Sewer renovation crews line man-entry pipes by winding a PVC strip into a spiral tube. A joiner strip must then be pushed into the open seam, turn after turn, overhead as well as underfoot. By hand this is slow and exhausting, and the force varies. The crews need a wheeled machine that stands in the lined pipe, presses the joiner home all the way round and moves forward along the seam, watched by one operator behind it.

The sewer is wet and dirty, and may hold flammable gas. A compressor at street level gives 7 bar and 1 m³/min. Everything goes down a 600 mm manhole in sections. If the operator hits a stop or the supply fails, turning must stop and the pressing force must go.

| Target | Value |
|---|---|
| Volume | 6 a year |
| Build cost | €40,000 at most |
| Liner bore | 1,600 mm; adjustable 1,575 to 1,700 mm |
| Seam | 300 mm pitch, 31 mm wide, 4.5 mm deep |
| Joiner | 30 x 8 mm, bending strain 3.5% at most |
| Pressing force | settable up to 2,000 N; within 15% round the turn at 800 N |
| Unevenness of wall | 20 mm each way |
| Turning effort about pipe axis | 240 N·m working, 300 N·m peak, 3 rev/min |
| Stability | must not creep round the pipe at working effort |
| Overall length | 1,700 mm at most |
| Mass taken into the sewer | 200 kg at most |
| Handholds | 300 N |

**Design reasoning**

## What the seam asks for

At 300 mm pitch in a 1,600 mm bore the seam lies at atan(300 / 5,027) = 3.4° to the pipe's cross-section. A roller skewed by that angle follows the seam and draws the machine forward one pitch a turn, or 0.9 m/min at 3 rev/min. Travel therefore needs no drive of its own.

The load cases are 2,600 N on a roller, 300 N·m about the pipe axis, and 1,500 N on a leg, nearly twice its even share of 785 N.

| Choice | Taken | Rejected | Why |
|---|---|---|---|
| Way round | two-armed rotor on the pipe axis | small tractor on the wall | overhead, a tractor has nothing to push 2,000 N against |
| Force | one floating cylinder | spring behind a roller | 15% of 800 N over 25 mm allows 4.8 N/mm, so 167 mm of preload |
| Legs | 60° from plumb | 45° | grip, below |
| Joiner | through a hollow shaft | coil on the rotor | each metre of pipe takes 5.04 / 0.3 = 16.8 m |
| Power | air | electric | gas in the sewer; the compressor is there |

## One cylinder, two equal rollers

The cylinder lies across the rotor. Its rod pushes the reaction arm, and its body pushes the laying head through four 16 mm rods inside the other arm. But for weight and friction both rollers get the same force, and the carriage gets none of it while the float is off its stops. Two cylinders would also work, but the cost aim rules out the second one with its valves and hoses.

The 80 mm bore gives 503 N a bar, so 2,515 N at 5 bar, where the regulator ends. Each push rod takes 629 N; as a pinned strut 385 mm long it would buckle at about 14.8 kN. Side load bends it too, as the pillars' bushes are only 10 mm long; its M6 end has to be checked for that. The body floats 25 mm each way to follow the wall.

If one roller takes all the torque, it sees 300 / 0.8 = 375 N sideways. That acts 620 mm outside the guide bushes: 232 N·m on two 25 mm rods, or 76 MPa.

Underfoot the laying side's own 96 N brings its roller to 5 x 503 + 96 = 2.6 kN. This force passes 10.8 mm beside the root of the fork's 20 mm journal, and the 375 N act 127 mm beyond it: 28 + 48 = 76 N·m, or 96 MPa, where 6061-T6 yields at about 240. The journal's corner is drawn sharp, so it needs a fillet and a fatigue sum.

Each fork swivels 2.3° either way of its set skew. An acetal shoe in the open seam steers the laying roller, so small setting errors don't add up. The other roller trails.

## Standing in a round pipe

With two 25 kg bags on the rear frame, about 160 kg stands on the wheels, or 1,570 N. At 60° the wheels' normal forces add up to twice the weight. At a friction of 0.15, grip is 2 x 1,570 x 0.15 x 0.8 = 377 N·m. At 45° it would be 266 N·m, less than the peak.

The rotor hangs ahead of the frame, so the front feet reach 235 mm forward and the rear ones 235 mm back. That makes a wheelbase of 1,041 mm from short frames, within the length limit. The price is bending in the leg: 1,500 x 235 = 353 N·m, about 60 MPa at the drain hole. Welded 6061 keeps roughly 115 MPa of yield. The hole's notch and the weld's fatigue still have to be worked out.

A Tr20 x 4 screw sets each leg over 150 mm, and two brass-tipped screws clamp it.

## Joiner and air through a turning shaft

The joiner's diagonal is 31 mm, so the spindle has a 36 mm bore. That leads to a 60 mm shaft and 32012 taper roller bearings. Mouth and horn bend the joiner on a 130 mm radius: 4 / 130 = 3.1% strain.

With the centre taken, pressing air crosses to the rotor through a ring round the hub, with two galleries between three O-rings.

## Turning it

A vane motor gives 1.3 N·m. A 100:1 worm reducer and an 18:90 gear pair make 500:1, and at 47% efficiency 1.3 x 500 x 0.47 = 305 N·m. The reducer's limiter slips at 63 N·m, or 315 N·m at the rotor. Tooth force is then 63 / 0.027 = 2,330 N, which is 84 MPa at the root over 30 mm of face. A spring-applied brake sits on the motor's second shaft end.

## Making six a year

The cost aim favours sawn tube, laser-cut plate and bought drive parts, with no metal moulds. The gear case is the one casting: milled, it would start as a 450 x 507 x 52 mm slab of 32 kg. The casting needs 1.5° of draft and rounded inner corners.

| Pieces | Material | Process |
|---|---|---|
| Frames, sockets, upright | stainless 304 | sawn or laser-cut, TIG-welded |
| Legs, feet, arms | 6061-T6 | sawn, welded |
| Leg screws; nuts | stainless 303; phosphor bronze | turned |
| Spindle; hub | stainless 420; 7075-T6 | turned; spindle seats ground |
| Gear, pinion | 42CrMo4 | hobbed, teeth hardened |
| Gear case | A356 | sand-cast, machined |
| Rotor plate; end block, crosshead, guides | 6061-T6 | laser-cut; milled |
| Guide rods | hardened shaft steel | ground, chromed |
| Rollers; seam shoe | acetal | turned; milled |
| Horn, feed mouth | PA12 | powder-printed |

Aluminium in rotor and legs keeps the mass down. Stainless steel in the frames stands the wet, and most of it lies below the axis.

## Air lines and stops

Air passes a dump valve, filter-regulator and lubricator into one drilled manifold, which carries the stop valve and the operator's valves. Five 10 mm hoses cross the frame joint in a single keyed coupling. The hub has one socket and one plug, so its two lines can't be swapped. Either mushroom button dumps the air, sets the brake and vents the cylinder. The rotor lever is hold-to-run.

## Down the manhole, together, apart

The machine parts into rotor, front frame with drive, rear frame with controls, and four legs. The feed mouth and tube come off first. Six nuts hold the rotor, four screws the frames, and one shoulder screw each leg once its clamp screws are backed off.

In the shop the order is frames, legs, bearings and spindle, gear and case, gear motor, rotor, heads, and last the controls and feed tube. For service, reducer, motor and pinion draw back 51 mm as one and drop out, with the gear case closed.

## Check against the brief

The model that follows has none of the changes asked for here, and each of them holds up its release.

| Target | Verdict |
|---|---|
| Six a year | suits the processes; no metal moulds |
| Cost | not costed yet, which has to be done before release; served by the single cylinder, bought drive, and cut and welded frames |
| Bore | met: laying arm from 1,545 mm, legs to 1,749 mm |
| Seam | met: skew sets to 8°; the shoe is 30 mm wide and runs 3 mm deep |
| Joiner strain | to be tested: 3.1% at mouth and horn, bent flat, but the loose loop depends on the worker |
| 2,000 N | to be tested: the laying side's sliding parts weigh about 96 N, so 4 bar would leave only 1,915 N overhead. The regulator therefore goes to 5 bar and no further, and its gauge to 6. That gives 2,515 - 96 = 2,419 N, of which friction may take 419 N, but the friction is unmeasured |
| Within 15% at 800 N | missed: weight alone makes 12%, friction comes on top. That leaves 24 N, and 300 N of side load at a friction of 0.1 takes 30 even before its leverage on the bushes, so the laying side must get lighter and slide more freely |
| Wall, 20 mm | missed: 25 mm is enough only if the head is set with the float in the middle and the hub is centred within 5 mm, but 20 mm under the front wheels on both sides lifts them 20 / cos 60° = 40 mm, and a hollow can drop the rear ones as much. The rotor, 276 mm ahead of the front wheels, then rises 40 + 80 x 276 / 1,041 = 61 mm and leans 4.4°. With the wall's own 20 mm the float needs about 81 mm each way, to be worked out with the length of both arms, and the forks must swivel further than 2.3° |
| 240 / 300 N·m, 3 rev/min | to be tested: 305 N·m rests on the worm's efficiency and leaves 5 N·m for the drag of O-rings and shaft seals, which must be worked out, and motor and limiter sized to it |
| No creep | missed: see below |
| Length | met: about 1,520 mm |
| Mass | to be weighed: 110 to 125 kg estimated, plus 50 kg of bags and at most 5 kg of barrier |
| Manhole | to be tested: the frames need about 580 mm of the 600 |
| Handholds | not shown yet at the grip post on the sliding arm: 300 N x 99 mm over a 12 mm shoulder radius puts 2.5 kN, or 52 MPa, in the post's stud neck, before preload. The tightening torque must be set so that both together stay under the yield of stainless 303, about 190 MPa |
| Stop or supply loss | to be tested: the brake sets and the cylinder vents, but the time is unknown, and an upright arm sinks slowly |
| Air supply, gas | to be tested: there are no electrics, but the motor's air use and the risk of sparks are unproved; an ignition hazard assessment is due before release |
| Wet and dirt | missed: the frames are stainless, but the rod coupling, the front spindle nut, the screws of guides, guide rods, arms, clamps and axle keepers, and the end block's three long screws are blackened steel, which rusts; they need stainless steel or a zinc-flake coat |
| One operator | to be tested: one hand holds the rotor lever while the other pays in 3 x 5.04 = 15 m of joiner a minute; if that is too much, the feed needs a drive |

Creep is the main weakness. Tyres grip at rest but slip sideways as they roll, and the weight rights the carriage with only an estimated 200 N·m at most. Long work near 240 N·m walks it up the wall, and the operator must stop and set it back. More ballast would help, but it has to be carried. The wheels must be made to steer, so that they roll back down as fast as they slip; the angle has to be found at 240 N·m in a liner, and the legs get a joint more.

Several gaps, such as those at the crosshead, behind the cylinder and at the head plate, close to 1 mm or less without guards. There is no stop button in front of the rotor either. So heads are set and the joiner is threaded only with the dump valve locked off. Covers on the rotor must keep hands out of these gaps, also while an upright arm sinks; their shape has to be worked out with the float's longer travel. The arms sweep the whole bore, so a stop on the carriage could be reached from in front only through them. Nobody may be there while the air is on: a folding barrier of at most 5 kg, not in the model yet, must go down with the machine and close the liner ahead, and whoever goes past the rotor keeps the key of the locked dump valve.

design.py (build123d, millimetres) builds the pieces and their assembly, and ends with product, the parts list, where each made piece names the folder of its shop programs. Its other words: bodies: what moves as one, the first standing still; joins: how the copies of a body hold; joints: a tree, each at 0 in the pose drawn; stops: copies that meet at the end of a range; couples: gears, screws, belts and cables; cables: drawn only; order: each copy with the way it comes from, and how far; show: about six seconds of the product at work; stands: false if it is held, hung or bolted down; mounted: what a wall, door or bench holds; carries: the load of its use; yearly: how many are made in a year; spec: the ratings, loads, sizes and flows of such a product; drives: what moves each axis; tools: tool points with their payload; unit: two parts of one bought reducer or screw. Part 1 of 4:

FILE: design.py
"""Spiral-liner joining machine: a wheeled carriage that turns a two-armed pressing rotor inside a sewer liner."""
import math

from build123d import *


# A worker pays the joiner into the feed tube, and so keeps slack the loop in which it runs from the horn to the wall ahead of the laying roller.
# It comes from the inside of a coil as large as the liner, which gives it the one twist a turn that the rotor takes out.
# The cylinder floats between the two arms: its rod pushes the reaction head and its body the laying head, so that both rollers get the force
# that the gauge shows (503 N a bar; 804 N at 1.6 bar) and the carriage gets none. Retracting lifts both. Heads are set with the air dumped and the rotor level.
# Both forks swivel a little about their set skew. A shoe in the open seam steers the laying roller, which draws the carriage along; the other roller trails.
# For work a 25 kg bag hangs on each ballast eye.
# For a 600 mm manhole the machine comes apart into rotor, front frame with drive, rear frame with controls, and four legs; the air lines part at keyed couplings.
# Screws are set with medium threadlocker; ports, plugs and the metal joints of gear case and bearing housing with anaerobic sealant.
# Gears and main bearings run in waterproof calcium sulphonate grease, NLGI 1: 0.4 kg by the filler plug, and the nipple after each job.

# ---------------------------------------------------------------- standards
PITCH = {5: 0.8, 6: 1, 8: 1.25, 10: 1.5, 12: 1.75, 16: 2}  # ISO metric coarse
CLEAR = {5: 5.5, 6: 6.6, 8: 9, 10: 11, 12: 13.5, 16: 17.5}  # ISO 273 medium
COUNTERBORE = {8: 15, 10: 18}
SINK = 2.24  # ISO 10642 head, in thread diameters
G18, G14, G38, G12, G34 = (9.73, 0.907, 8.8), (13.16, 1.337, 11.8), (16.66, 1.337, 15.25), (20.96, 1.814, 19), (26.44, 1.814, 24.5)  # ISO 228: major, pitch, tap drill
LEAD_IN = 0.5
DOWEL_D, DOWEL_PRESS, DOWEL_SLIP = 8, 7.98, 8.05
DOWEL_SLOT_L = 9  # of two close-fitting dowels the second stands in a slot
HOSE_D = 10
FITTING_H = 22
TICK_W = 0.5

# ---------------------------------------------------------------- liner
BORE, LINER_T, STRIP_PITCH = 1600, 12.5, 300
LINER_Y, LINER_TURNS, LINER_ARC, LINER_SKIN = -390, 6, 138, 6
SEAM_W, SEAM_DEPTH = 31, 4.5  # the open seam that takes the joiner
AXIS_Z = BORE / 2 + LINER_T
HELIX = math.degrees(math.atan(STRIP_PITCH / (math.pi * BORE)))

# ---------------------------------------------------------------- rotor frame; the arms lie in y = 0
PLATE_Y, PLATE_T, PLATE_LEFT, PLATE_RIGHT, PLATE_W = 50, 15, -195, 275, 290
ROTOR_SPIGOT, ROTOR_PCD = 80, 120
SLING_HOLES = [(80, 127), (110, 127)]  # M8, for eye bolts when the rotor is lowered
ROD_D, ROD_L, ROD_SPAN, ROD_HEIGHT, ROD_SOCKET, ROD_TAP = 25, 402, 180, 30, 12, 26
GUIDE_X, GUIDE_L, GUIDE_W, GUIDE_H, GUIDE_SUNK = -96, 186, 86, 54, 8
GUIDE_SCREWS = [(x, y) for x in (-80, -40, 40, 80) for y in (-30, 30)]
GUIDE_DOWELS, GUIDE_DOWEL_DEPTH = [(-60, 30), (10, -30)], 12
BUSH_OD, BUSH_L, WIPER_OD, WIPER_L, WIPER_SEAT_L = 28, 25, 35, 7, 9
ROD_FIT = ROD_D - 0.05  # as ground; the chrome brings it to 24.97, the f7 that the bushes need
BLOCK_X, BLOCK_T, BLOCK_W, BLOCK_FRONT, EAR_SPAN, EAR_H, EAR_ROOT = 220, 44, 174, 45, 304, 20, 11
BLOCK_SCREWS, BLOCK_SUNK, EAR_SCREWS, EAR_DOWELS = (-45, 0, 45), 10, (-133, 133), (-112, 112)
CROSSHEAD_X, CROSSHEAD_T, CROSSHEAD_W, CROSSHEAD_D, CROSSHEAD_R = -200, 46, 228, 90, 8
COUPLING_D, COUPLING_L, COUPLING_PILOT, COUPLING_FLATS, COUPLING_FLAT_L, COUPLING_TAP = 48, 63, 3, 41, 16, 32
CYLINDER_D, CYLINDER_BORE, CYLINDER_COVER, CYLINDER_CAP, PISTON_L, STROKE, STROKE_OUT = 89, 80, 44, 24, 15, 200, 35
CYLINDER_L = CYLINDER_CAP + PISTON_L + STROKE + CYLINDER_COVER
CYLINDER_PCD, CYLINDER_TAP, CYLINDER_PILOT, CYLINDER_PILOT_H, CYLINDER_PORTS, BARREL_SEAM = 70, 20, 40, 3, (12, CYLINDER_L - 26), 108
PISTON_ROD_D, PISTON_ROD_OUT, PISTON_THREAD, PISTON_THREAD_L, JAM_NUT_T = 25, 45, (22, 1.5, 20.5), 40, 11
ELBOW_AXIS, ELBOW_REACH, NIPPLE_L, CONNECTOR_L = 16, 20, 100, 50
LOOP_CLIP_X, LOOP_CLIP_Z = -96, -125  # holds the red hoses behind the lower guide
QUICK_D, QUICK_HEX, QUICK_L, QUICK_NOSE_D, QUICK_NOSE_L = 18, 7, 27, 8, 14  # DN5 couplings on the hub

# ---------------------------------------------------------------- arms and heads
ARM_W, ARM_WALL, ARM_L = 80, 3, 298
FLANGE_W, FLANGE_D, FLANGE_T, FLANGE_HOLE, FLANGE_R, FLANGE_TAP = 150, 90, 8, 52, 5, 20
FLANGE_SCREWS = [(x, y) for x in (-60, 60) for y in (-24, 24)]
ARM_DOWELS, ARM_DOWEL_DEPTH = [(-52, -36), (52, -36)], 12  # at both ends of each arm: the datum of the skew
FLOAT_TRAVEL, FLOAT_FLANGE_T, FLOAT_BUSH_OD = 25, 10, 23  # travel each way
FLOAT_WINDOW = ARM_W + 0.8  # slips over the tube as extruded
PILLAR_D, PILLAR_FIT, PILLAR_BORE, PILLAR_HEAD, PILLAR_HEAD_T, PILLAR_L = 20, 19.96, 10.5, 26, 4, 2 * FLOAT_TRAVEL + FLOAT_FLANGE_T
PILLAR_SPIGOT, PILLAR_SPIGOT_L, PILLAR_SEAT, PILLAR_FREE = 13.96, 7, 14, 14.5  # two pillars locate the head plate, two find their bushes
FLOAT_AT = ARM_L - FLANGE_T + FLOAT_TRAVEL
CYLINDER_GAP = FLOAT_TRAVEL + 1  # to the end block
PUSH_D, PUSH_L, PUSH_WAY, PUSH_STUD_L, PUSH_TAPS, PUSH_TOMMY = 16, CYLINDER_GAP + BLOCK_T + FLOAT_AT, 18, 35, (20, 16), (5, 30)  # inside the laying arm
PUSH_BUSH_D, PUSH_BUSH_BORE, PUSH_BUSH_L, PUSH_BUSH_PRESS = 22, PUSH_D + 0.4, 20, 0.09
CLAMP_W, CLAMP_D, CLAMP_T, CLAMP_R, CLAMP_BORE = 168, 90, 46, 4, 50.1
CAP_W, CAP_GAP, CAP_CORNER, CAP_SUNK, CAP_SCREWS, CAP_TAP = 100, 1.5, 9, 8.5, (-37, 37), 18
LEVER_D, LEVER_T, LEVER_ARM, LEVER_W, LEVER_NOSE, LEVER_ROOM = 74, 12, 74, 8, 12, 12.2
LEVER_STOCK = 15  # the plate from which the lever is faced, so that it turns freely in its pocket
SKEW_SCREW_L, SKEW_SCREW_SUNK, SKEW_SCALE_AT, SKEW_TICK_L = 35, 12, 13, 4  # one turn of a screw is 0.77 degrees
CAP_AT = (CLAMP_T + LEVER_T) / 2
CAP_GROOVE_L, CAP_GROOVE_W, CAP_GROOVE_DEPTH, CAP_GROOVE_AT = 48, 5, 3, 34
STEM_D, STEM_BORE, STEM_L, STEM_NOSE, STEM_SOCKET, STEM_FIT = 50, 25, 215, 25, 11, 50.1
CASTOR_BEARING, CASTOR_SHOULDER, CASTOR_ROOM, CASTOR_RELIEF = (20, 47, 20.6), (26, 1), STEM_D + 0.6, 41  # 3204-2RS
CASTOR_JOURNAL, CASTOR_SEAT, CASTOR_DEPTH = CASTOR_BEARING[0] + 0.012, CASTOR_BEARING[1] - 0.03, STEM_SOCKET + CASTOR_SHOULDER[1] + CASTOR_BEARING[2]
STEM_PIN_D, STEM_PIN_L, STEM_PIN_HOLE, STEM_PIN_AT = 5, 60, 7, STEM_SOCKET / 2  # tight in the fork and loose in the stem
CASTOR = round(math.degrees(math.asin(STEM_PIN_HOLE / STEM_D) - math.asin(STEM_PIN_D / STEM_D)), 1)  # the fork's swing each way
HEAD_TRAVEL, SKEW = 150, 8
STEM_KEYWAY_W, STEM_KEYWAY_FLOOR, STOP_PIN_L, STEM_TICK_STEP, STEM_TICK_L = DOWEL_D + 0.05, 20, 16, 5, 3.5
STEM_KEYWAY_END = STEM_SOCKET + CLAMP_T + HEAD_TRAVEL - LEVER_T / 2 + DOWEL_D / 2
TRAIL, FIXED_REACH, SLIDING_REACH = 12, 749.8, 692
FORK_ROOT, FORK_SHOULDER, FORK_HORN, FORK_NECK, FORK_LEAD, FORK_BACK, FORK_W, FORK_HOLLOW = -89, -66, -40, 68, 52, -46, 64, 53
CHEEK_R, CHEEK_L, CHEEK_T, CHEEK_SCREWS, CHEEK_TAP = 48, 66, 10, [(-52, -32), (-52, 32)], 13
KEEPER_SCREWS, KEEPER_W, KEEPER_T, KEEPER_BITE = [(16, -25), (16, 25)], 18, 4, 3
ROLLER_D, ROLLER_W, ROLLER_EDGE, TRACK_W, TRACK_DEPTH, ROLLER_RELIEF = 100, 60, 2, 31, 1, 42
ROLLER_BEARING = (20, 47, 14)  # 6204-2RS
AXLE_D, AXLE_FIT, AXLE_HEAD, AXLE_HEAD_T, AXLE_TAIL, SLEEVE_D, SLEEVE_BORE = 20, 19.95, 36, 4, 8, 27, 20.2
AXLE_GRIP = FORK_W + 2 * CHEEK_T
RING_T, SLEEVE_L = (FORK_W - ROLLER_W) / 2, ROLLER_W - 2 * ROLLER_BEARING[2]
CHUTE_L, CHUTE_W, CHUTE_T, CHUTE_SCREWS, CHUTE_TAP = 112, 54, 14, [(12, -18), (12, 18)], 13
CHUTE_NOTCH_W, CHUTE_NOTCH_DEPTH, CHUTE_NOTCH_R = 31.5, 16, 3.5  # the forked end, 2 mm off the wall
SHOE_T, SHOE_H, SHOE_BAR, SHOE_TONGUE_W, SHOE_TONGUE_H, SHOE_R, SHOE_SCREWS = 12, 18, 4, SEAM_W - 1, 5, 2.2, [(-10, -21.5), (-10, 21.5)]
POST_X, POST_LEAN, POST_D, POST_L, POST_NOSE, POST_STUD, POST_FOOT_D, POST_FOOT_L = -510, 7, 24, 99, 5, 15, 28, 25
POST_PLATE_L, POST_PLATE_W, POST_PLATE_T = 44, 72, 8  # spreads a hand's force to the arm's side walls

# ---------------------------------------------------------------- hub and drive
DRUM_D, DRUM_L, DRUM_SPIGOT_H, DRUM_RECESS, DRUM_RECESS_D = 146, 120, 5, 22, 84
DRUM_WAIST, DRUM_FOOT, DRUM_HEAD, DRUM_NOTCH, DRUM_WINDOW = 92, 26, 16, 24, (44, 64, 10.5)
STUD_L, STUD_DEPTH = 65, 22
JOINER_BEND = 130  # the tightest bend on the joiner's way: 3% strain in a profile 8 deep
HORN_W, HORN_WALL, HORN_NECK, HORN_BACK_CENTRE, HORN_FRONT_Z = 42, 3, 76, (148, 140), 105  # the elbow
HORN_LIP, HORN_EAR_T, HORN_SCREWS = 1.5, 8, [(-44, 88), (44, 88)]
HORN_ROWS = [((3, HORN_NECK), (39, HORN_NECK), HORN_W, 4, 3), ((0, 104), (35, 112), 60, 12, 3), ((0, 128), (47, 160), 104, 26, 6), ((0, 148), (72, 205), 152, 43, 8)]  # front, back, width, corner, rim at the back
HUB_Y, HUB_T, HUB_SPIGOT, HUB_SPIGOT_H, HUB_JOURNAL, HUB_FLAT = PLATE_Y + PLATE_T + DRUM_L, 24, 100, 4, 90, 70
HUB_PORTS, PASSAGE_D, PASSAGE_R, PLUG_L = (150, 210), 5, 38, 6
SWIVEL_D, SWIVEL_L, SWIVEL_BORE, SWIVEL_FLAT, SWIVEL_SPIGOT_H, SWIVEL_PCD, SWIVEL_TAP = 150, 42, 90.4, 71, 3, 134, 14.5  # 0.2 a side off the hub; dowels and spigots stray by 0.12
SWIVEL_SEALS, SEAL_GROOVE, GALLERIES, GALLERY, SWIVEL_PORTS = (5, 21, 37), (95, 4), (13, 29), (96, 6), (-12, 12)
VENT_W, VENT_DEPTH = 4, 1
SWIVEL_Y = HUB_Y + HUB_T + 1
CASE_Y, CASE_DEPTH, CASE_R, LOBE_R, CASE_WALL, CASE_FLOOR, CASE_EDGE = SWIVEL_Y + SWIVEL_L, 52, 225, 120, 5, 5, 4
CASE_BOSS, CASE_BOSS_H, CASE_INSET, CASE_LUG, CASE_BLEND = 121, 15, 11, 8, 12
CASE_DRAFT, CASE_FILLET, SPOT_D, SPOT_DEPTH = 1.5, 3, 11, 1.5
FRONT_SEAL, REAR_SEAL = (HUB_JOURNAL, 110, 12), (50, 72, 8)  # DIN 3760
CASE_DOWELS, CASE_DOWEL_FIT = [(side * (CASE_R - CASE_INSET), 0) for side in (-1, 1)], DOWEL_D + 0.02  # centre the swivel on the main bearings
DRIVE_Y, DRIVE_T = CASE_Y + CASE_DEPTH, 10
CLIP_D, CLIP_W, CLIP_T, CLIP_LINER, CLIP_REACH, CLIP_END = 2 * HOSE_D, 15, 1, 1.8, 19.5, 27
MODULE, GEAR_TEETH, PINION_TEETH, BACKLASH = 3, 90, 18, 0.1  # backlash on each wheel
CENTRES = MODULE * (GEAR_TEETH + PINION_TEETH) / 2
FILLER, DRAIN = (-95, 95), (0, 13 - LOBE_R - CENTRES)  # over the gear's teeth, and at the foot of the lobe
GEAR_Y, GEAR_W, GEAR_WEB, GEAR_HUB, GEAR_RIM, GEAR_WINDOW, GEAR_WINDOW_PCD = CASE_Y + CASE_BOSS_H + 2, 30, 10, 92, 244, 50, 168
PINION_W, PINION_NECK, PINION_SHAFT, PINION_SHAFT_L, PINION_TAP, PINION_KEY_AT = 34, 36, 25, 90, 24, 35
MAIN_KEY, PINION_KEY, MOTOR_KEY = (18, 11, 100, 7, 4.4), (8, 7, 50, 4, 3.3), (4, 4, 16, 2.5, 1.8)  # DIN 6885: b, h, l, t1, t2
SPINDLE_D, SPINDLE_BORE, SPINDLE_COLLAR, SPINDLE_COLLAR_L, SPINDLE_PITCH, SPINDLE_TAIL_L, SPINDLE_RELIEF = 60, 36, 72, 8, 2, 16, (57, 4)
SPINDLE_BELL = [(SPINDLE_BORE / 2, 48), (18.5, 32), (20.5, 16), (24.5, 0)]  # begins the joiner's bend
MAIN_BEARING, BEARING_SPAN, LOCK_NUT = (SPINDLE_D, 95, 23), 160, (80, 14)  # 32012 and KMK 12
NUT_SPACER_D, NUT_SPACER_BORE, NUT_SPACER_L = 72, SPINDLE_D + 0.2, 20  # brings the rear nut out behind the upright, to spanner and key
CUP_SEAT, KEYED_BORE, ROLLER_SEAT, ROD_SEAT = MAIN_BEARING[1] - 0.08, SPINDLE_D + 0.02, ROLLER_BEARING[1] - 0.09, ROD_D
BEARING_SEAT, HOUSING_FIT, HUB_FIT = SPINDLE_D + 0.02, 0.06, 0.2  # k6; play of the large spigots, and of the one that is joined in the sewer
SPINDLE_Y = HUB_Y - HUB_SPIGOT_H - LOCK_NUT[1] - 2
COLLAR_AT = GEAR_Y + GEAR_W - SPINDLE_Y
BEARING_AT = COLLAR_AT + SPINDLE_COLLAR_L
THREAD_AT = LOCK_NUT[1] + 2 + SPINDLE_RELIEF[1]
REAR_NUT_AT = BEARING_AT + BEARING_SPAN + NUT_SPACER_L
TAIL_AT = REAR_NUT_AT + LOCK_NUT[1] + 1
MAIN_KEY_AT = COLLAR_AT - 2 - MAIN_KEY[2] / 2
HOUSING_Y, HOUSING_L, HOUSING_D, HOUSING_FLANGE, HOUSING_FLANGE_T = DRIVE_Y + DRIVE_T, BEARING_SPAN, 112, 150, 14  # long enough to draw the gear motor
HOUSING_SPIGOT, HOUSING_NOSE, HOUSING_TAIL, HOUSING_BORE, HOUSING_PCD = 105, 8, 4, 86, 130
FRONT_SEAT = SPINDLE_Y + BEARING_AT + MAIN_BEARING[2] - HOUSING_Y
REAR_SEAT = FRONT_SEAT + BEARING_SPAN - 2 * MAIN_BEARING[2]
COVER_T, COVER_NOSE, COVER_NOSE_D, COVER_NECK, COVER_NECK_D, COVER_SPIGOT_H = 10, 38, 100, 56, 54, 3
COVER_SEAL_FLOOR, COVER_ROOM_D, COVER_ROOM_END = NUT_SPACER_L + REAR_SEAL[2] + 2, 54, NUT_SPACER_L + 13.5
REDUCER_T, REDUCER_SPIGOT, REDUCER_SPIGOT_H, REDUCER_PCD, WORM_OFFSET, REDUCER_FLANGE_X = 87, 70, 2.5, 85, 50, 80  # size 050
MOTOR_D, MOTOR_L, MOTOR_FLANGE, MOTOR_FLANGE_T, MOTOR_PCD, MOTOR_SPIGOT, MOTOR_SHAFT, MOTOR_PORTS = 76, 105, 80, 10, 90, 70, 11, (19, 41)  # 80 mm square flange
BRAKE_L, BRAKE_PCD, BRAKE_PORT = 42, 62, 26
PINION_HOLE, PINION_WASHER = 64, (38, CLEAR[8], 6)  # the pinion passes through
ADAPTER_W, ADAPTER_H, ADAPTER_T, ADAPTER_R, ADAPTER_SPIGOT, ADAPTER_SPIGOT_H, ADAPTER_BORE = 168, 120, 10, 12, PINION_HOLE - 0.04, 4, 44
ADAPTER_SCREWS = [(x, y) for x in (-72, 72) for y in (-48, -2)]  # clear of reducer and motor
REDUCER_Y = HOUSING_Y + ADAPTER_T
PINION_Y = GEAR_Y - (PINION_W - GEAR_W) / 2
PINION_SHOULDER = REDUCER_Y - REDUCER_SPIGOT_H - PINION_Y
PINION_PULL = HOUSING_Y - PINION_Y + 4  # the gear motor is drawn back so far, then lowered

# ---------------------------------------------------------------- carriage
UPRIGHT_Y, UPRIGHT_T, UPRIGHT_W = HOUSING_Y + HOUSING_L, 12, 164
LIFT_EYE_Z, LIFT_EYE_W, LIFT_EYE_HOLE = 112, 52, 24  # 200 above the centre of mass
BEAM_W, BEAM_WALL, BEAM_Z = 50, 3, -150
SPINE_W, SPINE_L, STUB_L = 100, 420, 85
SPLICE_W, SPLICE_H, SPLICE_T, SPLICE_WINDOW, SPLICE_DOWEL_X = 160, 74, 8, (88, 38, 3), 66
SPLICE_SCREWS = [(side * SPLICE_DOWEL_X, y) for side in (-1, 1) for y in (-22, 22)]
FRONT_LEG_Y = UPRIGHT_Y + UPRIGHT_T + BEAM_W / 2
SPLICE_Y = FRONT_LEG_Y + BEAM_W / 2 + STUB_L + SPLICE_T
REAR_LEG_Y = SPLICE_Y + SPLICE_T + SPINE_L + BEAM_W / 2
LEG_ANGLE, SOCKET_W, SOCKET_WALL, SOCKET_AT, SOCKET_L, SOCKET_CAP_T, SOCKET_CAP_W = 60, 60, 3, 130, 300, 6, 56
BEAM_HALF = -BEAM_Z * math.tan(math.radians(LEG_ANGLE)) - SOCKET_W / 2 / math.cos(math.radians(LEG_ANGLE))
GUSSET_X, GUSSET_L, GUSSET_H, GUSSET_T, GUSSET_FLAT, GUSSET_TOE = 43, 120, 55, 6, 60, 10
EYE_W, EYE_L, EYE_T, EYE_HOLE, BALLAST_X = 44, 30, 8, 22, 150  # tether and ballast eyes
PAD_W, PAD_L, PAD_T, PAD_SCREWS = 92, 40, 10, [(-38, 0), (38, 0)]
BRACKET_L, BRACKET_H, BRACKET_T, BRACKET_HOLE = 85, 70, 6, 8.5
FEED_D, FEED_SEAT, FEED_SEAT_DEPTH, FEED_POST_W, FEED_POST_T, FEED_SCREWS = 40, 40.5, 8, 56, 6, [(0, 62), (0, 92)]
COVER_SEAT_DEPTH, FEED_LOCK_L, FEED_PLAY = 14, 8, 4  # the tube is fixed in the rear cover; its play in the mouth takes up the welded frames' error of length
MOUTH_L, MOUTH_WALL, MOUTH_TAB_W, MOUTH_TAB_T = 75, 4, 48, 10
FEED_Y, FEED_POST_Y = UPRIGHT_Y + UPRIGHT_T + COVER_NECK - COVER_SEAT_DEPTH, REAR_LEG_Y - BEAM_W / 2 + 10
FEED_L = FEED_POST_Y + FEED_POST_T + FEED_SEAT_DEPTH - FEED_Y - FEED_PLAY
WHEEL_D, WHEEL_W, WHEEL_SPAN, WHEEL_HUB, WHEEL_RIM = 255, 72, 160, 70, 120
AXLE_R = math.sqrt((BORE / 2 - WHEEL_W / 2) ** 2 - (WHEEL_SPAN / 2) ** 2) - (WHEEL_D - WHEEL_W) / 2
LEG_W, LEG_WALL, LEG_TRAVEL, LEG_PIN_AT, LEG_PIN = 45, 3, 150, 16, (5, 14)
LEG_BUSH_W, LEG_BUSH_BORE, LEG_BUSH_L = SOCKET_W - 2 * SOCKET_WALL - 0.4, LEG_W + 0.3, 2 * LEG_PIN_AT
LOCK_XS, LOCK_AT, LOCK_HOLE, LOCK_SCREW_L, LOCK_PLATE_W, LOCK_PLATE_L, LOCK_PLATE_T = (-11, 11), SOCKET_L - LEG_BUSH_L / 2, 8.2, 16, 44, 20, 8
FOOT_W, FOOT_WALL, FOOT_REACH, FOOT_HEEL, FOOT_TOE = 50, 4, 235, 32, 36
BOSS_D, BOSS_L, BOSS_BORE = 30, WHEEL_SPAN - WHEEL_HUB, AXLE_D + 0.5  # room for the weld's shrinkage; the nuts clamp the axle
WHEEL_AXLE_L, WHEEL_THREAD_L, WHEEL_RELIEF = 284, 29, 4
SCREW_D, SCREW_PITCH, SCREW_COLLAR, SCREW_COLLAR_L, SCREW_RELIEF, SCREW_TAP = 20, 4, 28, 18, (15, 8), 18  # Tr20 x 4
SCREW_JOURNAL, SCREW_JOURNAL_L, SCREW_HEAD_AF, SCREW_HEAD_L = 20, 28, 17, 16  # the hexagon passes through the socket's cap
THRUST_T, THRUST_D, THRUST_L, THRUST_SLEEVE, THRUST_BORE, CAP_BORE = 2, 32, 10, 24, SCREW_JOURNAL - 0.05, 24.5
CROSS_BOLT_D, CROSS_BOLT_HEAD, CROSS_BOLT_THREAD, CROSS_BOLT_HOLE = 8, (13, 5.5), (6, 11), 8.1  # ISO 7379 shoulder screw: keeps the leg in its socket
GROOVE_D, GROOVE_W, GROOVE_AT = 16, CROSS_BOLT_D + 0.6, 9.5  # in the screw's collar, for the bolt's shoulder
CROSS_BOLT_Y, CROSS_BOLT_AT = (GROOVE_D + GROOVE_W) / 2, THRUST_T + GROOVE_AT
NUT_L, NUT_FLANGE_T, NUT_D, NUT_FLANGE_D, NUT_PIN_DEPTH = 36, 6, 38.5, 45, 7
STOP_WASHER = (23, 8.4, 4)  # DIN 6340
SCREW_AT = SOCKET_AT + THRUST_T
SCREW_END = SCREW_COLLAR_L + LEG_TRAVEL + NUT_L
NUT_AT = SCREW_AT + SCREW_COLLAR_L + LEG_TRAVEL / 2
LEG_AT = NUT_AT + NUT_FLANGE_T
LEG_L = AXLE_R - FOOT_W / 2 - LEG_AT

# ---------------------------------------------------------------- air controls
DECK_Z = BEAM_Z + BEAM_W / 2 + PAD_T
MANIFOLD_Y, MANIFOLD_LEFT, MANIFOLD_RIGHT, MANIFOLD_D, MANIFOLD_H, AIR_Z, MANIFOLD_SUNK = 990, -108, 256, 72, 40, 16, 14
INLET_PIPE_L, SERVICE_L, SERVICE_W, SERVICE_H, SERVICE_SCREWS, SERVICE_STATIONS = 110, 160, 50, 44, (50, 105), (28, 82, 136)  # lubricator, filter-regulator, dump valve
STOP_X, RUN_X, REGULATOR_X, PRESS_GAUGE_X, PRESS_X = -(SPINE_W + SERVICE_W) / 2 - BRACKET_T, 75, 130, 181, 232  # the stop stands alone, left of the feed tube
WORK_ROW, WORK_PORTS, VALVE_PORT, REGULATOR_PORT = -20, (-11, 11), 6, 12
VALVE_W, VALVE_D, VALVE_H, VALVE_SCREWS, VALVE_TAP = 44, 64, 32, [(-16, 10), (16, 10)], 9
VALVE_NECK, STOP_NECK, OPERATOR_SUNK = 10, 60, 20  # the mushroom stands above the feed tube
MULTI_Y, MULTI_AXIS, MULTI_D, MULTI_L, MULTI_FOOT_T, MULTI_PCD, MULTI_COLLAR = 700, 45, 62, 52, 12, 38, (16, 6)  # the coupling at the frame's joint
MULTI_PLUG_D, MULTI_PLUG_L, MULTI_ENTRY, MULTI_RING_D, MULTI_RING_L, MULTI_KEY, MULTI_LUG = 54, 40, 10, 76, 26, 6, (68, 14, 4)
SERVICE_Y = MANIFOLD_Y - MANIFOLD_D / 2 - INLET_PIPE_L + 20


# ---------------------------------------------------------------- modelling helpers
UP = (Align.CENTER, Align.CENTER, Align.MIN)
DOWN = (Align.CENTER, Align.CENTER, Align.MAX)


def circle_points(pcd, count, start=0):
    return [(pcd / 2 * math.cos(math.radians(start + 360 * k / count)), pcd / 2 * math.sin(math.radians(start + 360 * k / count))) for k in range(count)]


def level(points, z):
    return [(x, y, z) for x, y in points]


def half_section(points):
    """The face of a turned piece, from (radius, z) corners."""
    return Face(Wire.make_polygon([(r, 0, z) for r, z in points]))


def drill(points, way, d, depth):
    """Plain holes that enter at the points and run the given way."""
    with Locations(*[Plane(p, z_dir=way) for p in points]):
        Cylinder(d / 2, depth, align=UP, mode=Mode.SUBTRACT)


def dowel_slot(points, way):
    """The mouth of the slot for the second of two dowels; it points at the first."""
    first, second = map(Vector, points)
    with BuildSketch(Plane(second, x_dir=first - second, z_dir=way)) as slot:
        SlotOverall(DOWEL_SLOT_L, DOWEL_SLIP)
    return slot.sketch


def dowel_seats(points, way, d, depth):
    """A round hole that locates the piece, and a slot that keeps it from turning."""
    drill(points[:1], way, d, depth)
    extrude(dowel_slot(points, way), amount=depth, dir=way, mode=Mode.SUBTRACT)


def lead_in(points, way, d):
    with Locations(*[Plane(p, z_dir=way) for p in points]):
        Cone(d / 2 + LEAD_IN, d / 2, LEAD_IN, align=UP, mode=Mode.SUBTRACT)


def tap(points, way, d, depth):
    """Blind metric threads, drilled three pitches deeper."""
    drill(points, way, d, depth)
    drill(points, way, d - PITCH[d], depth + 3 * PITCH[d])


def port(points, way, thread, depth, drilled):
    drill(points, way, thread[0], depth)
    drill(points, way, thread[2], drilled)


def counterbore(points, way, d, sunk, depth):
    drill(points, way, CLEAR[d], depth)
    drill(points, way, COUNTERBORE[d], sunk)


def countersink(points, way, d, depth):
    drill(points, way, CLEAR[d], depth)
    with Locations(*[Plane(p, z_dir=way) for p in points]):
        Cone(SINK * d / 2, CLEAR[d] / 2, (SINK * d - CLEAR[d]) / 2, align=UP, mode=Mode.SUBTRACT)


def engrave(face, ticks):
    """V-shaped ticks on a plane, each from (u, v) to (u, v + length)."""
    with BuildSketch(face) as marks:
        for u, v, length in ticks:
            with Locations((u, v + length / 2)):
                SlotCenterToCenter(length, TICK_W, rotation=90)
    extrude(marks.sketch, amount=-0.45 * TICK_W, taper=45, mode=Mode.SUBTRACT)


def key_seat(key, shaft_d, at):
    """A round-ended seat on the +x side of a shaft along z."""
    extrude(slot_face(key, shaft_d, at), amount=key[3], mode=Mode.SUBTRACT)


def slot_face(key, shaft_d, at):
    with BuildSketch(Plane((shaft_d / 2 - key[3], 0, at), x_dir=(0, 0, 1), z_dir=(1, 0, 0))) as seat:
        SlotOverall(key[2], key[0])
    return seat.sketch


def keyway(key, bore, z0, z1):
    with Locations((0, 0, z0)):
        Box(bore / 2 + key[4], key[0], z1 - z0, align=(Align.MIN, Align.CENTER, Align.MIN), mode=Mode.SUBTRACT)


def box_section(w, h, wall):
    with BuildSketch() as section:
        RectangleRounded(w, h, wall + 1)
        RectangleRounded(w - 2 * wall, h - 2 * wall, 1, mode=Mode.SUBTRACT)
    return section.sketch


def tube_section(d, bore, length, edge=LEAD_IN):
    return list(dict.fromkeys([(bore / 2, 0), (d / 2 - edge, 0), (d / 2, edge), (d / 2, length - edge), (d / 2 - edge, length), (bore / 2, length)]))


def gear_outline(teeth):
    """Involute teeth, 20 degrees, with one tooth on +x."""
    pitch = MODULE * teeth / 2
    base, tip, root = pitch * math.cos(math.radians(20)), pitch + MODULE, pitch - 1.25 * MODULE

    def half(r):
        angle = math.acos(min(base / r, 1))
        return (math.pi * MODULE / 2 - BACKLASH) / (2 * pitch) + math.tan(math.radians(20)) - math.radians(20) - math.tan(angle) + angle

    def spot(r, a):
        return (r * math.cos(a), r * math.sin(a))

    low, edges = max(base, root), []
    for k in range(teeth):
        a, step = 2 * math.pi * k / teeth, 2 * math.pi / teeth
        for side in (-1, 1):
            edges.append(Edge.make_three_point_arc(*[spot(r, a + side * half(r)) for r in (low, (low + pitch + tip) / 3, tip)]))
            if root < base:
                edges.append(Edge.make_line(spot(root, a + side * half(low)), spot(low, a + side * half(low))))
        edges.append(Edge.make_three_point_arc(spot(tip, a - half(tip)), spot(tip, a), spot(tip, a + half(tip))))
        edges.append(Edge.make_three_point_arc(spot(root, a + half(low)), spot(root, a + step / 2), spot(root, a + step - half(low))))
    return Face(Wire(edges))


# ---------------------------------------------------------------- frame
def make_spine():
    with BuildPart() as spine:
        extrude(box_section(SPINE_W, BEAM_W, BEAM_WALL), amount=SPINE_L)
        drill([(0, -BEAM_W / 2, SPINE_L / 2)], (0, 1, 0), CLEAR[6], BEAM_WALL)  # vent and drain
    return spine.part


def make_spine_stub():
    with BuildPart() as stub:
        extrude(box_section(SPINE_W, BEAM_W, BEAM_WALL), amount=STUB_L)
    return stub.part


def make_spine_flange():
    """Two lie face to face; the dowel that is tight in each slides into the other."""
    with BuildPart() as flange:
        with BuildSketch():
            RectangleRounded(SPLICE_W, SPLICE_H, FLANGE_R)
            RectangleRounded(*SPLICE_WINDOW, mode=Mode.SUBTRACT)
        extrude(amount=SPLICE_T)
        drill(level(SPLICE_SCREWS, 0), (0, 0, 1), CLEAR[10], SPLICE_T)
        for side, d in ((1, DOWEL_PRESS), (-1, DOWEL_SLIP)):
            drill([(side * SPLICE_DOWEL_X, 0, 0)], (0, 0, 1), d, SPLICE_T)
    return flange.part


def make_cross_beam():
    with BuildPart() as beam:
        extrude(box_section(BEAM_W, BEAM_W, BEAM_WALL), amount=BEAM_HALF + BEAM_W, both=True)
        for side in (-1, 1):  # mitres that lie under the sockets
            split(bisect_by=Plane((0, 0, side * BEAM_HALF), z_dir=(math.sin(math.radians(LEG_ANGLE)), 0, side * math.cos(math.radians(LEG_ANGLE)))), keep=Keep.BOTTOM)
        drill([(-BEAM_W / 2, 0, 0)], (1, 0, 0), CLEAR[6], BEAM_WALL)  # vent and drain
    return beam.part


def make_socket():
    with BuildPart() as socket:
        extrude(box_section(SOCKET_W, SOCKET_W, SOCKET_WALL), amount=SOCKET_L)
        drill([(x, SOCKET_W / 2, LOCK_AT) for x in LOCK_XS], (0, -1, 0), CLEAR[8], SOCKET_WALL)
        drill([(SOCKET_W / 2, CROSS_BOLT_Y, CROSS_BOLT_AT)], (-1, 0, 0), CROSS_BOLT_HOLE, SOCKET_W)
    return socket.part


def make_lock_plate():
    """Its two screws press the leg flat on the far side of the bush, so that it can neither rock nor steer."""
    with BuildPart() as plate:
        with BuildSketch():
            RectangleRounded(LOCK_PLATE_W, LOCK_PLATE_L, SOCKET_WALL)
        extrude(amount=LOCK_PLATE_T)
        drill([(x, 0, 0) for x in LOCK_XS], (0, 0, 1), 8, LOCK_PLATE_T)
    return plate.part


def make_socket_cap():
    with BuildPart() as cap:
        with BuildSketch():
            RectangleRounded(SOCKET_CAP_W, SOCKET_CAP_W, SOCKET_WALL)
            Circle(CAP_BORE / 2, mode=Mode.SUBTRACT)
        extrude(amount=SOCKET_CAP_T)
    return cap.part


HOUSING_SCREWS = circle_points(HOUSING_PCD, 6)
UPRIGHT_SCREWS = [p for p in circle_points(HOUSING_PCD, 6, 30) if abs(p[0]) > 1]  # hold the drive while the rear cover is off


def make_upright():
    with BuildPart() as upright:
        with BuildSketch():
            Circle(UPRIGHT_W / 2)
            Rectangle(UPRIGHT_W, BEAM_W / 2 - BEAM_Z - UPRIGHT_T, align=(Align.CENTER, Align.MAX))
            with Locations((0, LIFT_EYE_Z / 2)):
                SlotCenterToCenter(LIFT_EYE_Z, LIFT_EYE_W, rotation=90)
            Circle(HOUSING_SPIGOT / 2, mode=Mode.SUBTRACT)
        extrude(amount=UPRIGHT_T)
        drill([(0, LIFT_EYE_Z, 0)], (0, 0, 1), LIFT_EYE_HOLE, UPRIGHT_T)
        drill(level(HOUSING_SCREWS, 0), (0, 0, 1), CLEAR[8], UPRIGHT_T)
        countersink(level(UPRIGHT_SCREWS, 0), (0, 0, 1), 8, UPRIGHT_T)
        lead_in([(0, 0, UPRIGHT_T)], (0, 0, -1), HOUSING_SPIGOT)
    return upright.part


def make_gusset():
    with BuildPart() as gusset:
        with BuildSketch():
            Polygon((0, 0), (GUSSET_L, 0), (GUSSET_L, GUSSET_TOE), (GUSSET_FLAT, GUSSET_H), (0, GUSSET_H), align=None)
        extrude(amount=GUSSET_T)
    return gusset.part


def make_tether_eye():
    with BuildPart() as eye:
        with BuildSketch():
            Circle(EYE_W / 2)
            Rectangle(EYE_W, EYE_L, align=(Align.CENTER, Align.MAX))
            Circle(EYE_HOLE / 2, mode=Mode.SUBTRACT)
        extrude(amount=EYE_T)
    return eye.part


def make_pad():
    with BuildPart() as pad:
        with BuildSketch():
            RectangleRounded(PAD_W, PAD_L, FLANGE_R)
        extrude(amount=PAD_T)
        drill(level(PAD_SCREWS, 0), (0, 0, 1), 8, PAD_T)
    return pad.part


BRACKET_SCREWS = [(sum(SERVICE_SCREWS) / 2 - z, 0) for z in SERVICE_SCREWS]


def make_service_bracket():
    with BuildPart() as bracket:
        with BuildSketch():
            with Locations((0, (SERVICE_H - BRACKET_H) / 2)):
                RectangleRounded(BRACKET_L, BRACKET_H, FLANGE_R)
        extrude(amount=BRACKET_T)
        drill(level(BRACKET_SCREWS, 0), (0, 0, 1), BRACKET_HOLE, BRACKET_T)  # wide, because pipe threads set the unit's place
    return bracket.part


def make_feed_post():
    with BuildPart() as post:
        with BuildSketch():
            Circle(FEED_POST_W / 2)
            Rectangle(FEED_POST_W, -BEAM_Z - BEAM_W / 2, align=(Align.CENTER, Align.MIN))
            Circle(FEED_SEAT / 2, mode=Mode.SUBTRACT)
        extrude(amount=FEED_POST_T)
        drill(level(FEED_SCREWS, 0), (0, 0, 1), 6, FEED_POST_T)
    return post.part


def make_feed_tube():
    """Carries the joiner past the controls to the spindle."""
    with BuildPart() as tube:
        revolve(half_section(tube_section(FEED_D, SPINDLE_BORE, FEED_L, 0)), Axis.Z)
    return tube.part


def make_feed_mouth():
    with BuildPart() as mouth:
        with BuildSketch(Plane.XZ):
            with Locations((SPINDLE_BORE / 2 + JOINER_BEND, MOUTH_TAB_T)):
                Circle(JOINER_BEND)
                Circle(JOINER_BEND - MOUTH_WALL, mode=Mode.SUBTRACT)
            with Locations((0, MOUTH_TAB_T)):
                Rectangle(JOINER_BEND, MOUTH_L, align=(Align.MIN, Align.MIN), mode=Mode.INTERSECT)
        revolve(axis=Axis.Z)
        with BuildSketch():
            with Locations((0, FEED_SCREWS[1][1] / 2)):
                SlotCenterToCenter(FEED_SCREWS[1][1], MOUTH_TAB_W, rotation=90)
            Circle(SPINDLE_BORE / 2, mode=Mode.SUBTRACT)
        extrude(amount=MOUTH_TAB_T)
        drill([(0, 0, 0)], (0, 0, 1), FEED_SEAT, FEED_SEAT_DEPTH)
        drill(level(FEED_SCREWS, 0), (0, 0, 1), CLEAR[6], MOUTH_TAB_T)
    return mouth.part


# ---------------------------------------------------------------- legs
def make_leg_tube():
    with BuildPart() as tube:
        extrude(box_section(LEG_W, LEG_W, LEG_WALL), amount=LEG_L)
        drill([(-LEG_W / 2, 0, LEG_PIN_AT)], (1, 0, 0), LEG_PIN[0], LEG_W)
        drill([(0, LEG_W / 2, LEG_L - FOOT_HEEL)], (0, -1, 0), CLEAR[6], LEG_WALL)  # drain
    return tube.part


def leg_bush_outline(w=LEG_BUSH_W):
    with BuildSketch() as outline:
        RectangleRounded(w, w, LEG_WALL + 1.2)
    return outline.sketch


def make_leg_bush():
    """One is pinned on the leg's top. The lock screws keep the other in the socket's mouth; backed off, they let it come out captive on the leg."""
    with BuildPart() as bush:
        extrude(leg_bush_outline(), amount=LEG_BUSH_L)
        extrude(leg_bush_outline(LEG_BUSH_BORE), amount=LEG_BUSH_L, mode=Mode.SUBTRACT)
        drill([(-LEG_BUSH_W / 2, 0, LEG_PIN_AT)], (1, 0, 0), LEG_PIN[0], LEG_BUSH_W)
        drill([(x, LEG_BUSH_W / 2, LEG_BUSH_L / 2) for x in LOCK_XS], (0, -1, 0), LOCK_HOLE, LEG_BUSH_W / 2)
    return bush.part


def make_foot():
    with BuildPart() as foot:
        extrude(box_section(FOOT_W, FOOT_W, FOOT_WALL), amount=FOOT_HEEL + FOOT_REACH + FOOT_TOE)
        drill([(-FOOT_W / 2, 0, FOOT_TOE)], (1, 0, 0), BOSS_D, FOOT_W)
    return foot.part


def make_axle_boss():
    with BuildPart() as boss:
        revolve(half_section(tube_section(BOSS_D - 0.1, BOSS_BORE, BOSS_L)), Axis.Z)
    return boss.part


def wheel_axle_profile():
    end, step = WHEEL_AXLE_L / 2, WHEEL_AXLE_L / 2 - WHEEL_THREAD_L
    top = [(AXLE_FIT / 2, step - 1), (AXLE_FIT / 2 - 1, step), (6.5, step), (6.5, step + WHEEL_RELIEF), (8, step + WHEEL_RELIEF), (8, end - 1.5), (6.5, end), (0, end)]
    return [(r, -z) for r, z in reversed(top)] + top


def make_wheel_axle():
    with BuildPart() as axle:
        revolve(half_section(wheel_axle_profile()), Axis.Z)  # M16 at both ends
    return axle.part


def leg_screw_profile():
    top, relief, j, r, c = -SCREW_JOURNAL_L, SCREW_COLLAR_L + SCREW_RELIEF[1], SCREW_JOURNAL / 2, SCREW_D / 2, SCREW_COLLAR / 2
    near, far = GROOVE_AT - GROOVE_W / 2, GROOVE_AT + GROOVE_W / 2
    return [(0, top), (j - 1.5, top), (j, top + 1.5), (j, 0), (c, 0), (c, near), (GROOVE_D / 2, near), (GROOVE_D / 2, far), (c, far), (c, SCREW_COLLAR_L),
            (SCREW_RELIEF[0] / 2, SCREW_COLLAR_L), (SCREW_RELIEF[0] / 2, relief), (r, relief), (r, SCREW_END - 2.5), (r - 2.5, SCREW_END), (0, SCREW_END)]


def make_leg_screw():
    """Its collar thrusts on the socket's cap. A cross bolt lies in the collar's groove; with that drawn, the leg slides out whole."""
    with BuildPart() as screw:
        revolve(half_section(leg_screw_profile()), Axis.Z)
        with BuildSketch(Plane.XY.offset(-SCREW_JOURNAL_L)):
            Circle(SCREW_JOURNAL)
            RegularPolygon(SCREW_HEAD_AF / 2, 6, major_radius=False, mode=Mode.SUBTRACT)
        extrude(amount=SCREW_HEAD_L, mode=Mode.SUBTRACT)
        tap([(0, 0, SCREW_END)], (0, 0, -1), 8, SCREW_TAP)
    return screw.part


def leg_nut_profile():
    return [(SCREW_D / 2, 0), (NUT_FLANGE_D / 2, 0), (NUT_FLANGE_D / 2, NUT_FLANGE_T), (NUT_D / 2, NUT_FLANGE_T), (NUT_D / 2, NUT_L - 1), (NUT_D / 2 - 1, NUT_L), (SCREW_D / 2, NUT_L)]


def make_leg_nut():
    with BuildPart() as nut:
        revolve(half_section(leg_nut_profile()), Axis.Z)
        for side in (-1, 1):
            drill([(side * NUT_D / 2, 0, NUT_FLANGE_T + LEG_PIN_AT)], (-side, 0, 0), LEG_PIN[0], NUT_PIN_DEPTH)
    return nut.part


def thrust_washer_profile():
    b, s = THRUST_BORE / 2, THRUST_SLEEVE / 2
    return [(b + LEAD_IN, 0), (THRUST_D / 2, 0), (THRUST_D / 2, THRUST_T), (s, THRUST_T), (s, THRUST_L - 1), (s - 1, THRUST_L), (b, THRUST_L), (b, LEAD_IN)]


def make_thrust_washer():
    """Pressed on the leg screw; its sleeve runs in the socket's cap."""
    with BuildPart() as washer:
        revolve(half_section(thrust_washer_profile()), Axis.Z)
    return washer.part


# ---------------------------------------------------------------- hub and drive
def housing_profiles():
    """Outside and inside, from the drive plate's rear face backward."""
    s, f, e, seat = (HOUSING_SPIGOT - HOUSING_FIT) / 2, HOUSING_FLANGE / 2, HOUSING_L + HOUSING_TAIL, CUP_SEAT / 2
    outside = [(s - LEAD_IN, -HOUSING_NOSE), (s, LEAD_IN - HOUSING_NOSE), (s, 0), (f, 0), (f, HOUSING_FLANGE_T), (HOUSING_D / 2, HOUSING_FLANGE_T),
               (HOUSING_D / 2, HOUSING_L - HOUSING_FLANGE_T), (f, HOUSING_L - HOUSING_FLANGE_T), (f, HOUSING_L), (s, HOUSING_L), (s, e - LEAD_IN), (s - LEAD_IN, e)]
    inside = [(seat + 1, e), (seat, e - 1), (seat, REAR_SEAT), (HOUSING_BORE / 2, REAR_SEAT), (HOUSING_BORE / 2, FRONT_SEAT), (seat, FRONT_SEAT), (seat, 1 - HOUSING_NOSE), (seat + 1, -HOUSING_NOSE)]
    return outside + inside


GREASE_POINT = (0, -HOUSING_D / 2, HOUSING_L / 2)  # between the bearings; spent grease passes into the gear case


def make_bearing_housing():
    with BuildPart() as housing:
        revolve(half_section(housing_profiles()), Axis.Z)
        for z in (0, HOUSING_L - HOUSING_FLANGE_T):
            drill(level(HOUSING_SCREWS, z), (0, 0, 1), 8, HOUSING_FLANGE_T)
        drill(level(UPRIGHT_SCREWS, HOUSING_L), (0, 0, -1), 8, HOUSING_FLANGE_T)
        port([GREASE_POINT], (0, 1, 0), (6, PITCH[6], 5), 8, HOUSING_D / 2)
    return housing.part


def rear_cover_profile():
    s, seal, seat, floor = (HOUSING_SPIGOT - HOUSING_FIT) / 2, REAR_SEAL[1] / 2, FEED_SEAT / 2, COVER_NECK - COVER_SEAT_DEPTH
    return [(HOUSING_BORE / 2, -COVER_SPIGOT_H), (s - LEAD_IN, -COVER_SPIGOT_H), (s, LEAD_IN - COVER_SPIGOT_H), (s, 0), (HOUSING_FLANGE / 2, 0), (HOUSING_FLANGE / 2, COVER_T),
            (COVER_NOSE_D / 2, COVER_T), (COVER_NOSE_D / 2, COVER_NOSE - 2), (COVER_NOSE_D / 2 - 2, COVER_NOSE), (COVER_NECK_D / 2, COVER_NOSE), (COVER_NECK_D / 2, COVER_NECK),
            (seat + 1, COVER_NECK), (seat, COVER_NECK - 1), (seat, floor), (SPINDLE_BORE / 2, floor), (SPINDLE_BORE / 2, COVER_ROOM_END), (COVER_ROOM_D / 2, COVER_ROOM_END),
            (COVER_ROOM_D / 2, COVER_SEAL_FLOOR), (seal, COVER_SEAL_FLOOR), (seal, NUT_SPACER_L + 1), (seal + 1, NUT_SPACER_L), (HOUSING_BORE / 2, NUT_SPACER_L)]

FEED_LOCK_POINT = (0, -COVER_NECK_D / 2, COVER_NECK - COVER_SEAT_DEPTH / 2)  # the feed tube's set screw, on top of the neck


def make_rear_cover():
    with BuildPart() as cover:
        revolve(half_section(rear_cover_profile()), Axis.Z)
        drill(level(HOUSING_SCREWS, 0), (0, 0, 1), CLEAR[8], COVER_T)
        drill([FEED_LOCK_POINT], (0, 1, 0), 6, COVER_NECK_D / 2)
    return cover.part


def spindle_profile():
    r, relief, tail, end, b = SPINDLE_D / 2, SPINDLE_RELIEF[0] / 2, REAR_SEAL[0] / 2, TAIL_AT + SPINDLE_TAIL_L, SPINDLE_BORE / 2
    front, rear, seat = THREAD_AT - SPINDLE_RELIEF[1], REAR_NUT_AT, BEARING_SEAT / 2
    return [(r - 1.5, 0), (r, 1.5), (r, front), (relief, front), (relief, THREAD_AT), (r, THREAD_AT), (r, COLLAR_AT), (SPINDLE_COLLAR / 2, COLLAR_AT),
            (SPINDLE_COLLAR / 2, BEARING_AT), (seat, BEARING_AT), (seat, rear - SPINDLE_RELIEF[1]), (relief, rear - SPINDLE_RELIEF[1]), (relief, rear), (r, rear),
            (r, TAIL_AT - 1.5), (r - 1.5, TAIL_AT), (tail, TAIL_AT), (tail, end - 2), (tail - 1, end), (b + 1, end), (b, end - 1), *SPINDLE_BELL]


def make_spindle():
    with BuildPart() as spindle:
        revolve(half_section(spindle_profile()), Axis.Z)  # M60 x 2 at both ends; the joiner passes through the bore
        key_seat(MAIN_KEY, SPINDLE_D, MAIN_KEY_AT)
    return spindle.part


def make_nut_spacer():
    with BuildPart() as spacer:
        revolve(half_section(tube_section(NUT_SPACER_D, NUT_SPACER_BORE, NUT_SPACER_L)), Axis.Z)
    return spacer.part


GEAR_WINDOWS = circle_points(GEAR_WINDOW_PCD, 6, 30)


def make_gear():
    with BuildPart() as gear:
        extrude(gear_outline(GEAR_TEETH), amount=GEAR_W, dir=(0, 0, 1))
        with BuildSketch(Plane.XY, Plane.XY.offset((GEAR_W + GEAR_WEB) / 2)):
            Circle(GEAR_RIM / 2)
            Circle(GEAR_HUB / 2, mode=Mode.SUBTRACT)
        extrude(amount=(GEAR_W - GEAR_WEB) / 2, mode=Mode.SUBTRACT)
        drill(level(GEAR_WINDOWS, 0), (0, 0, 1), GEAR_WINDOW, GEAR_W)
        drill([(0, 0, 0)], (0, 0, 1), KEYED_BORE, GEAR_W)
        lead_in([(0, 0, GEAR_W)], (0, 0, -1), KEYED_BORE)
        keyway(MAIN_KEY, SPINDLE_D, 0, GEAR_W)
    return gear.part


def make_pinion():
    end, r = PINION_SHOULDER + PINION_SHAFT_L, (PINION_SHAFT - 0.02) / 2
    with BuildPart() as pinion:
        extrude(gear_outline(PINION_TEETH), amount=PINION_W, dir=(0, 0, 1))
        revolve(half_section([(0, PINION_W), (PINION_NECK / 2, PINION_W), (PINION_NECK / 2, PINION_SHOULDER), (r, PINION_SHOULDER), (r, end - 1), (r - 1, end), (0, end)]), Axis.Z)
        key_seat(PINION_KEY, PINION_SHAFT, PINION_SHOULDER + PINION_KEY_AT)
        tap([(0, 0, end)], (0, 0, -1), 8, PINION_TAP)
    return pinion.part


def make_pinion_washer():
    with BuildPart() as washer:
        revolve(half_section(tube_section(*PINION_WASHER, 0)), Axis.Z)
        countersink([(0, 0, PINION_WASHER[2])], (0, 0, -1), 8, PINION_WASHER[2])
    return washer.part


def pear(inset=0):
    """The outline round the gear and the pinion."""
    big, small, lean = CASE_R - inset, LOBE_R - inset, math.asin((CASE_R - LOBE_R) / CENTRES)
    top, low = (big * math.cos(lean), -big * math.sin(lean)), (small * math.cos(lean), -CENTRES - small * math.sin(lean))
    with BuildSketch() as outline:
        with BuildLine():
            ThreePointArc(top, (0, big), (-top[0], top[1]))
            Line((-top[0], top[1]), (-low[0], low[1]))
            ThreePointArc((-low[0], low[1]), (0, -CENTRES - small), low)
            Line(low, top)
        make_face()
    return outline.sketch


CASE_SCREWS = [circle_points(2 * (CASE_R - CASE_INSET), 1, a)[0] for a in (-24, 22, 67, 113, 158, 204)] + [(x, y - CENTRES) for a in (240, 300) for x, y in circle_points(2 * (LOBE_R - CASE_INSET), 1, a)]
CLIP_SCREWS, SPOT_SCREWS = CASE_SCREWS[1:3], CASE_SCREWS[:1] + CASE_SCREWS[3:]
CASE_LUGS = CASE_SCREWS + CASE_DOWELS
SWIVEL_SCREWS = circle_points(SWIVEL_PCD, 4, 45)
REDUCER_SCREWS = circle_points(REDUCER_PCD, 4, 45)


def case_room():
    with BuildSketch() as room:
        add(pear(CASE_WALL))
        with Locations(*CASE_LUGS):
            Circle(CASE_LUG, mode=Mode.SUBTRACT)
        fillet([v for v in room.vertices() if min(math.dist((v.X, v.Y), p) for p in CASE_LUGS) < CASE_LUG + 0.1 and abs(pear(CASE_WALL).wire().distance_to(v)) < 0.01], CASE_BLEND)
    return room.sketch


def case_casting():
    floor, boss = CASE_DEPTH - CASE_FLOOR, CASE_BOSS_H - CASE_FLOOR
    with BuildPart() as room:
        extrude(case_room(), amount=floor, dir=(0, 0, 1))
        draft(room.faces().filter_by(Plane.XY, reverse=True), Plane.XY, CASE_DRAFT)
    with BuildPart() as casting:
        extrude(Pos(0, 0, floor) * pear(), amount=floor, dir=(0, 0, -1), taper=CASE_DRAFT)
        extrude(Pos(0, 0, floor) * pear(), amount=CASE_FLOOR)
        fillet(casting.edges().group_by(Axis.Z)[-1], CASE_EDGE)
        add(room.part, mode=Mode.SUBTRACT)
        with Locations((0, 0, floor)):
            Cone(CASE_BOSS / 2, CASE_BOSS / 2 + boss * math.tan(math.radians(CASE_DRAFT)), boss, align=DOWN)
        fillet(casting.faces().filter_by_position(Axis.Z, floor - 0.01, floor + 0.01).filter_by(Plane.XY).edges(), CASE_FILLET)
    return casting.part


def make_gear_case():
    """Dowelled to the drive plate, metal on metal, with sealant."""
    with BuildPart() as case:
        add(case_casting())
        drill(level(SPOT_SCREWS, CASE_DEPTH), (0, 0, -1), SPOT_D, SPOT_DEPTH)
        drill(level(SWIVEL_SCREWS, 0), (0, 0, 1), SPOT_D, CASE_DEPTH - CASE_FLOOR + SPOT_DEPTH)
        drill([(0, 0, 0)], (0, 0, 1), FRONT_SEAL[1], CASE_DEPTH)
        lead_in([(0, 0, CASE_DEPTH - CASE_BOSS_H)], (0, 0, 1), FRONT_SEAL[1])
        drill(level(CASE_SCREWS + SWIVEL_SCREWS, 0), (0, 0, 1), CLEAR[6], CASE_DEPTH)
        dowel_seats(level(CASE_DOWELS, 0), (0, 0, 1), CASE_DOWEL_FIT, ARM_DOWEL_DEPTH)
    return case.part


ADAPTER_TAPS = [(x, y - CENTRES) for x, y in ADAPTER_SCREWS]


def make_drive_plate():
    with BuildPart() as plate:
        extrude(pear(), amount=DRIVE_T)
        for point, d in (((0, 0, 0), HOUSING_SPIGOT), ((0, -CENTRES, 0), PINION_HOLE)):
            drill([point], (0, 0, 1), d, DRIVE_T)
            lead_in([point], (0, 0, 1), d)
        countersink(level(HOUSING_SCREWS, DRIVE_T), (0, 0, -1), 8, DRIVE_T)
        for points, d in ((CASE_SCREWS, 6), (CASE_DOWELS, DOWEL_PRESS), (ADAPTER_TAPS, 8), ([FILLER], G34[0]), ([DRAIN], G14[0])):
            drill(level(points, 0), (0, 0, 1), d, DRIVE_T)
    return plate.part


def adapter_outline():
    with BuildSketch() as outline:
        RectangleRounded(ADAPTER_W, ADAPTER_H, ADAPTER_R)
    return outline.sketch


def make_reducer_flange():
    """Screwed on from behind, so that reducer, motor and pinion are drawn back off the closed gear case as one, and lowered in front of the upright."""
    with BuildPart() as flange:
        extrude(adapter_outline(), amount=ADAPTER_T)
        Cylinder(ADAPTER_SPIGOT / 2, ADAPTER_T + ADAPTER_SPIGOT_H, align=UP)
        chamfer(flange.edges().sort_by(Axis.Z)[-1], LEAD_IN)
        drill([(0, 0, 0)], (0, 0, 1), ADAPTER_BORE, ADAPTER_T + ADAPTER_SPIGOT_H)
        drill([(0, 0, 0)], (0, 0, 1), REDUCER_SPIGOT, REDUCER_SPIGOT_H + LEAD_IN)
        lead_in([(0, 0, 0)], (0, 0, 1), REDUCER_SPIGOT)
        countersink(level(REDUCER_SCREWS, ADAPTER_T), (0, 0, -1), 8, ADAPTER_T)
        drill(level(ADAPTER_SCREWS, 0), (0, 0, 1), CLEAR[8], ADAPTER_T)
    return flange.part


ROTOR_SCREWS = circle_points(ROTOR_PCD, 6)
HUB_END = HUB_Y - GEAR_Y
HUB_PORT_Z = -HUB_T / 2
HUB_GALLERIES = [HUB_Y - SWIVEL_Y - SWIVEL_L + z for z in GALLERIES]
